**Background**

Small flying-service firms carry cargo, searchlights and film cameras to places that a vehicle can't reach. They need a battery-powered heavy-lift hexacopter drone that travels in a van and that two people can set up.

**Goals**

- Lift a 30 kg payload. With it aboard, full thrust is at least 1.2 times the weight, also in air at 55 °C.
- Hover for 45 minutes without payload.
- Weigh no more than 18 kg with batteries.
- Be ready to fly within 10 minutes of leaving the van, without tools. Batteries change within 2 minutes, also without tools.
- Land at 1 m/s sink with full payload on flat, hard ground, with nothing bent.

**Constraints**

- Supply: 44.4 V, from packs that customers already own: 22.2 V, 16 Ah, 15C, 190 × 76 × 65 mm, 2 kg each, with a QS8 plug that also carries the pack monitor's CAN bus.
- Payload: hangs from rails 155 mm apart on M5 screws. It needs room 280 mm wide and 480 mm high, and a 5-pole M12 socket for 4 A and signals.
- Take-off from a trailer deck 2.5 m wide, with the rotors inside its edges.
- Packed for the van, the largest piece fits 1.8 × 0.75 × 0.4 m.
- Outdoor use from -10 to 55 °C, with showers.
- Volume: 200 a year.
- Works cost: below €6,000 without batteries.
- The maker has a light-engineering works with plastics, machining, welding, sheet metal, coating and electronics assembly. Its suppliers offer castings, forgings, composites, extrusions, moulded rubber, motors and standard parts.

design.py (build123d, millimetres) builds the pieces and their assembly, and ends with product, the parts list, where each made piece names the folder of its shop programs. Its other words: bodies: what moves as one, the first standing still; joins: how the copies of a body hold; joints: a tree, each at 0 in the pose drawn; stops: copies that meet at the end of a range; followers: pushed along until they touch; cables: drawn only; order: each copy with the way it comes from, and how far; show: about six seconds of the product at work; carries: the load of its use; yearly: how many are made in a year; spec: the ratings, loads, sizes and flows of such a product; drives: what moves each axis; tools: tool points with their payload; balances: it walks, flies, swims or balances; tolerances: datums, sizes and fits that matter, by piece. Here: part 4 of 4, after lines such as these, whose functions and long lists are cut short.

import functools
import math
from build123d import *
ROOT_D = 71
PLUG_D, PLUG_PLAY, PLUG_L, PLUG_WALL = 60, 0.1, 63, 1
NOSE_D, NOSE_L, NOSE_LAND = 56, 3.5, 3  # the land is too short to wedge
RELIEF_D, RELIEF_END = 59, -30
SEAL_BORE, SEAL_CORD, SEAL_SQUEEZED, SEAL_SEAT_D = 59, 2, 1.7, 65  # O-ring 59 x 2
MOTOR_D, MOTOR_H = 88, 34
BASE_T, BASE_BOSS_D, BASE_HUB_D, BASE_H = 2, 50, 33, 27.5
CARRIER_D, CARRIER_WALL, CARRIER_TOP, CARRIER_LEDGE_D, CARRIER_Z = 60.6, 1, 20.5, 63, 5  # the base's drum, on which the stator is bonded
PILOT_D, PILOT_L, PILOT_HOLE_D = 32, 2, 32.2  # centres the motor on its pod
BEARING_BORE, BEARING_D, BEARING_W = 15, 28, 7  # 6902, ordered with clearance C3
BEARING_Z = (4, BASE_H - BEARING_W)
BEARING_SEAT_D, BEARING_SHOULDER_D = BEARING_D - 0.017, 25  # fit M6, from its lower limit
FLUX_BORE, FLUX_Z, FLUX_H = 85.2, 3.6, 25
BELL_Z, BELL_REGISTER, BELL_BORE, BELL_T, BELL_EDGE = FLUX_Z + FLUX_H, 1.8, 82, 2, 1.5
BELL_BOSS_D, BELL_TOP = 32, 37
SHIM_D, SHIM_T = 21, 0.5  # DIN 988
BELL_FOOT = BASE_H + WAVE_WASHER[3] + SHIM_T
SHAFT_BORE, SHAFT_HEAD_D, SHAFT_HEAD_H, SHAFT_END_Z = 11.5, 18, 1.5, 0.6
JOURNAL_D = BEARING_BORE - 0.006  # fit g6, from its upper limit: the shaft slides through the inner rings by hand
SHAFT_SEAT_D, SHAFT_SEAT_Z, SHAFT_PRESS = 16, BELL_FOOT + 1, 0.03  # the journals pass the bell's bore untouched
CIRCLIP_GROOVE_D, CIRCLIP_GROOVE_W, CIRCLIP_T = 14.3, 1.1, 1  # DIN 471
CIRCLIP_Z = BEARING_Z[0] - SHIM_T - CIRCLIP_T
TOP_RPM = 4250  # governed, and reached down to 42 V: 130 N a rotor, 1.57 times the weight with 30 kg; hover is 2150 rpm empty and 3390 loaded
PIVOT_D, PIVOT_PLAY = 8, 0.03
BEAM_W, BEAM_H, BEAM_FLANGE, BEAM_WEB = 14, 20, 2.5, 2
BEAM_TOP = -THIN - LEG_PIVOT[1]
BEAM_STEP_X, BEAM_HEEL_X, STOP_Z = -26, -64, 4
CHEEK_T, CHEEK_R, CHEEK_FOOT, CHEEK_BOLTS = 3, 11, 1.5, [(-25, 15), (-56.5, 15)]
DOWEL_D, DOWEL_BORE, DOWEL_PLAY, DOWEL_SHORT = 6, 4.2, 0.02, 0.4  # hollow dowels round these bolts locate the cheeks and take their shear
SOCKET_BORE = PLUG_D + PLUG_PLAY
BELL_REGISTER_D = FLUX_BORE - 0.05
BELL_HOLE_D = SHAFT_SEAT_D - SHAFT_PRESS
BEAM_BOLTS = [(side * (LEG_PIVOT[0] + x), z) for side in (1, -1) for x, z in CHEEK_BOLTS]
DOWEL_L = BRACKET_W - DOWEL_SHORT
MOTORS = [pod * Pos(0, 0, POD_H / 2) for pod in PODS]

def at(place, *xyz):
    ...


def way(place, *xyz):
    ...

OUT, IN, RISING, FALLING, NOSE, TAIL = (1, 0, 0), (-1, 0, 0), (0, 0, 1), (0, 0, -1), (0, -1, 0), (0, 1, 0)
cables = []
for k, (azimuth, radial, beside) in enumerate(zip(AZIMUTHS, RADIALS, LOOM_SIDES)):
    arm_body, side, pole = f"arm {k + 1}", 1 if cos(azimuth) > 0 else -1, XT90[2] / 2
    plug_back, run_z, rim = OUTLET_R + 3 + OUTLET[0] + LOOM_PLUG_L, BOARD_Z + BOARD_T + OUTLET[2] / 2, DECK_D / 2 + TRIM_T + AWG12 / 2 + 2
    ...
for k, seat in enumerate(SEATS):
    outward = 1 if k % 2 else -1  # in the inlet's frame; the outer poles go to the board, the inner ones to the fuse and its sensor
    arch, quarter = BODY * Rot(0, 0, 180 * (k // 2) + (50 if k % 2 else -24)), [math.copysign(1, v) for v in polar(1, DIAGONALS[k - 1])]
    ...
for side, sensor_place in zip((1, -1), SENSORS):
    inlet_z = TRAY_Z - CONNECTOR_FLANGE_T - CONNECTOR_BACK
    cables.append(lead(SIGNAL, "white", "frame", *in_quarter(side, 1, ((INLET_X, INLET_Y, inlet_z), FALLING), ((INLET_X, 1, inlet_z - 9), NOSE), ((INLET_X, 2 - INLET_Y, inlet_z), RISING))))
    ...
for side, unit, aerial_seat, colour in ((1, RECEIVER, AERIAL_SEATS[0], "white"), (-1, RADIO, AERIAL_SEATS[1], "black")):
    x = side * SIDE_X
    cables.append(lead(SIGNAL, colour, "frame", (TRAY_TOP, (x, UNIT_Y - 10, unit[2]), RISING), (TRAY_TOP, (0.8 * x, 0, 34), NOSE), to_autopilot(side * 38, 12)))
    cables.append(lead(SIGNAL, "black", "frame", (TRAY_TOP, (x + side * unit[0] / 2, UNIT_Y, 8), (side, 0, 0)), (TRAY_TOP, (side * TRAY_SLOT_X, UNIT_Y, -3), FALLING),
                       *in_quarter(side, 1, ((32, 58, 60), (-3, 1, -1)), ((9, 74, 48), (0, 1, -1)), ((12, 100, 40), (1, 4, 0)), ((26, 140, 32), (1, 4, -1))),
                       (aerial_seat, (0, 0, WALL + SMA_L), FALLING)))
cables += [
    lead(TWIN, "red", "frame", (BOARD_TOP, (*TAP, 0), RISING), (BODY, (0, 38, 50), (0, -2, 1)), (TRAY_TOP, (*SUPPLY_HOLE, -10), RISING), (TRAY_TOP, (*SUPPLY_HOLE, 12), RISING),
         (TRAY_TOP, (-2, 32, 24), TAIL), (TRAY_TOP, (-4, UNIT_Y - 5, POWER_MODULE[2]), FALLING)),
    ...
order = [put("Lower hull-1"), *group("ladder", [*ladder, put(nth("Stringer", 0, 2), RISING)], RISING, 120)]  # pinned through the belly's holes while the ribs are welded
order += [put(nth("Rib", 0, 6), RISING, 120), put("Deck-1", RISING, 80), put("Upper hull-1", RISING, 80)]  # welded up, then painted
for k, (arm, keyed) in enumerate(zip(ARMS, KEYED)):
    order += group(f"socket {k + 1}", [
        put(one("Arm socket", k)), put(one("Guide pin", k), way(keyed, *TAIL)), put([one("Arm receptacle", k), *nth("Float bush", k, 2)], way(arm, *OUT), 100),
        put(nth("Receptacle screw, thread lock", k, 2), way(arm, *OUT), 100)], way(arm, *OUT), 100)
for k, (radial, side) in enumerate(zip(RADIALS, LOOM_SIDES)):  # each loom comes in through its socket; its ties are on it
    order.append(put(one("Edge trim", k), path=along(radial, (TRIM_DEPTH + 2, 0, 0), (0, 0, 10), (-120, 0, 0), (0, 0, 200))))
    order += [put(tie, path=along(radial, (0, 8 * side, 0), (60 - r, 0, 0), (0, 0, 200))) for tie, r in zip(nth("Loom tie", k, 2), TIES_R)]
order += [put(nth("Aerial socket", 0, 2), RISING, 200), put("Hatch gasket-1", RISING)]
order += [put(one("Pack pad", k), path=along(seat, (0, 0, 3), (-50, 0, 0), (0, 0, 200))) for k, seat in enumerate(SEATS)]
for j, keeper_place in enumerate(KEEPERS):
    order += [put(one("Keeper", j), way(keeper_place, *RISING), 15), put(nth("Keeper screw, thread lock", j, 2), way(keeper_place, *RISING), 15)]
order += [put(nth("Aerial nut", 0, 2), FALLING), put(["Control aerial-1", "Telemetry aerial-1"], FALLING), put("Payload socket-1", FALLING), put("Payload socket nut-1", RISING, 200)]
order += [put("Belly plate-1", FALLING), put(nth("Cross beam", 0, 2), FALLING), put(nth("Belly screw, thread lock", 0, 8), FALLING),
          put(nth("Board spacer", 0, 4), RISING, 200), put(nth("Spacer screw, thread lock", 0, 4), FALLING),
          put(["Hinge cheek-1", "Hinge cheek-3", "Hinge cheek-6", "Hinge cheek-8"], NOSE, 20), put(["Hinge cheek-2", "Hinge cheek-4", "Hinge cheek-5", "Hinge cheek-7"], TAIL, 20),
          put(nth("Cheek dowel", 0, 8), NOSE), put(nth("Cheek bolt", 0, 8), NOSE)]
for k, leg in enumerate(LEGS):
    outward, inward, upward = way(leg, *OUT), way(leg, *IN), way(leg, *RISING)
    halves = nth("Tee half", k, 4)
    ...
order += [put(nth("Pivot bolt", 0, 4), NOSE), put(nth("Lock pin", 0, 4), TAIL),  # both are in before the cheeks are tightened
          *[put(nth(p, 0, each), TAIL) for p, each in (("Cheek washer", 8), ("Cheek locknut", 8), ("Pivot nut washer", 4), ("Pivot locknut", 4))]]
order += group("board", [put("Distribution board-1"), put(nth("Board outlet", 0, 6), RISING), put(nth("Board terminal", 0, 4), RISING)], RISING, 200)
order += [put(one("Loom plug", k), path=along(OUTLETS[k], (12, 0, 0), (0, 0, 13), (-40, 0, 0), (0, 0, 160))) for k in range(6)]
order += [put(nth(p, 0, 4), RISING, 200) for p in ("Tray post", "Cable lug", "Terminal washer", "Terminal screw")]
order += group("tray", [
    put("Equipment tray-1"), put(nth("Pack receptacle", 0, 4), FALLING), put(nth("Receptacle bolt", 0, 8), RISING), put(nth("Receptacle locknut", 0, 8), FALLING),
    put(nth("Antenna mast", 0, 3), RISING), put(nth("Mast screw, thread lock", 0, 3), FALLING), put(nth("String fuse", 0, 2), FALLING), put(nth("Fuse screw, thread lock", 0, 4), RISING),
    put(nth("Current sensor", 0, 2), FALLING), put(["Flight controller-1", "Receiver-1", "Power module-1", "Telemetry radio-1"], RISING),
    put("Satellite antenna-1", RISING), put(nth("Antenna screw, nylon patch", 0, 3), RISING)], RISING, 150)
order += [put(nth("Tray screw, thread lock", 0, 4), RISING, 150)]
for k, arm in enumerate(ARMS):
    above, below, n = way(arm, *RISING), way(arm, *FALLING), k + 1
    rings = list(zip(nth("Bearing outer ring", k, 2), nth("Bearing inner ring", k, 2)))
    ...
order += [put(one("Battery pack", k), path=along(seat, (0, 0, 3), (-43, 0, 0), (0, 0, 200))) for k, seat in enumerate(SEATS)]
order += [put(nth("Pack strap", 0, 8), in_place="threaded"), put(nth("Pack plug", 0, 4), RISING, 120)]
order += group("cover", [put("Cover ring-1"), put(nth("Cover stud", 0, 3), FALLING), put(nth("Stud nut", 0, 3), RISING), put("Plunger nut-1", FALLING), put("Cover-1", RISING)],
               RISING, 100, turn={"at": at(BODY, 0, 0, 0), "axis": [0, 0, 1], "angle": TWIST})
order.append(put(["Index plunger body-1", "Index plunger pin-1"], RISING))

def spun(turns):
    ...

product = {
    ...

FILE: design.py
    "tolerances": {
        "Motor base": {"general": "ISO 2768-mK", "datums": [[BASE_BOSS_D / 2 - 1, 0, 0], [BEARING_SEAT_D / 2, 0, BEARING_Z[0] + BEARING_W / 2]],
                       "features": [*[{"at": [0, 0, z + BEARING_W / 2], "d": BEARING_SEAT_D, "size": "H6"} for z in BEARING_Z],
                                    *[{"at": [BEARING_SHOULDER_D / 2 + 0.5, 0, z], "place": 0.05} for z in (BEARING_Z[0] + BEARING_W, BEARING_Z[1])],
                                    {"at": [CARRIER_D / 2, 0, BASE_H / 2], "size": "h7", "position": 0.04}, {"at": [PILOT_D / 2, 0, -PILOT_L / 2], "size": "h9"}]},
        "Motor bell": {"general": "ISO 2768-mK", "datums": [[BELL_BOSS_D / 2 - 1, 0, BELL_TOP], [BELL_HOLE_D / 2, 0, MOTOR_H]],
                       "features": [{"at": [0, 0, MOTOR_H], "d": BELL_HOLE_D, "size": "H6"}, {"at": [SHIM_D / 2, 0, BELL_FOOT], "place": 0.05},
                                    {"at": [BELL_REGISTER_D / 2, 0, BELL_Z - BELL_REGISTER / 2], "size": "h7", "position": 0.04}]},
        "Flux ring": {"general": "ISO 2768-mK", "datums": [[(MOTOR_D + FLUX_BORE) / 4, 0, FLUX_H], [FLUX_BORE / 2, 0, FLUX_H / 2]],
                      "features": [{"at": [0, 0, FLUX_H / 2], "d": FLUX_BORE, "size": "H7"}]},
        "Motor shaft": {"general": "ISO 2768-mK", "datums": [[SHAFT_HEAD_D / 2 - 0.5, 0, BELL_TOP], [JOURNAL_D / 2, 0, BASE_H / 2]],
                        "features": [{"at": [JOURNAL_D / 2, 0, BASE_H / 2], "size": "h6"}, {"at": [SHAFT_SEAT_D / 2, 0, MOTOR_H], "size": "js6"},
                                     {"at": [(JOURNAL_D + CIRCLIP_GROOVE_D) / 4, 0, CIRCLIP_Z], "place": 0.05}]},
        "Cross beam": {"general": "ISO 2768-mK", "datums": [[BEAM_BOLTS[0][0], -BEAM_W / 2, BEAM_TOP - BEAM_H / 2], [0, 0, BEAM_TOP]],
                       "features": [{"at": [x, 0, z], "d": DOWEL_D, "size": "H7", "position": 0.05} for x, z in BEAM_BOLTS]},
        "Hinge cheek": {"general": "ISO 2768-mK", "datums": [[BEAM_STEP_X, STOP_Z, 0], [PIVOT_D / 2, 0, CHEEK_T / 2]],
                        "features": [{"at": [*spot, CHEEK_T / 2], "d": d, "size": "H7", "position": 0.05} for spot, d in (((0, 0), PIVOT_D), *[(b, DOWEL_D) for b in CHEEK_BOLTS])]},
        "Cheek dowel": {"general": "ISO 2768-mK", "datums": [[(DOWEL_D + DOWEL_BORE) / 4, 0, -DOWEL_L / 2]], "features": [{"at": [(DOWEL_D - DOWEL_PLAY) / 2, 0, 0], "size": "h7"}]},
        "Arm socket": {"general": "ISO 2768-mK", "datums": [[0, 0, ROOT_D / 2 - 1], [RELIEF_END, 0, SOCKET_BORE / 2]],
                       "features": [{"at": [RELIEF_END, 0, SOCKET_BORE / 2], "size": "H8"}, {"at": [-SEAL_SQUEEZED, 0, SEAL_SEAT_D / 2 - 1], "place": 0.05}]},
        "Arm spigot": {"general": "ISO 2768-mK", "datums": [[0, 0, ROOT_D / 2 - 1], [RELIEF_END / 2, 0, PLUG_D / 2]],
                       "features": [{"at": [x, 0, PLUG_D / 2], "size": "h8"} for x in (RELIEF_END / 2, NOSE_L + NOSE_LAND / 2 - PLUG_L)]}},
    "cables": cables,
    "order": order,
    "show": [{"move": spun(1), "seconds": 1.5}, {"move": spun(5), "seconds": 2, "steady": True}, {"move": spun(13), "seconds": 2.5, "steady": True}],
    "spec": {"grams": 18000,
             "run_hours": 0.75,
             "volts": 44.4, "celsius": [-10, 55], "use": "drone, outdoor", "rpm": TOP_RPM,
             "loads": [{"on": "Motor base-2", "newtons": 139, "way": way(MOTORS[1], *RISING), "at": at(MOTORS[1], 0, 0, BASE_T)}]},  # full thrust in cold air
}
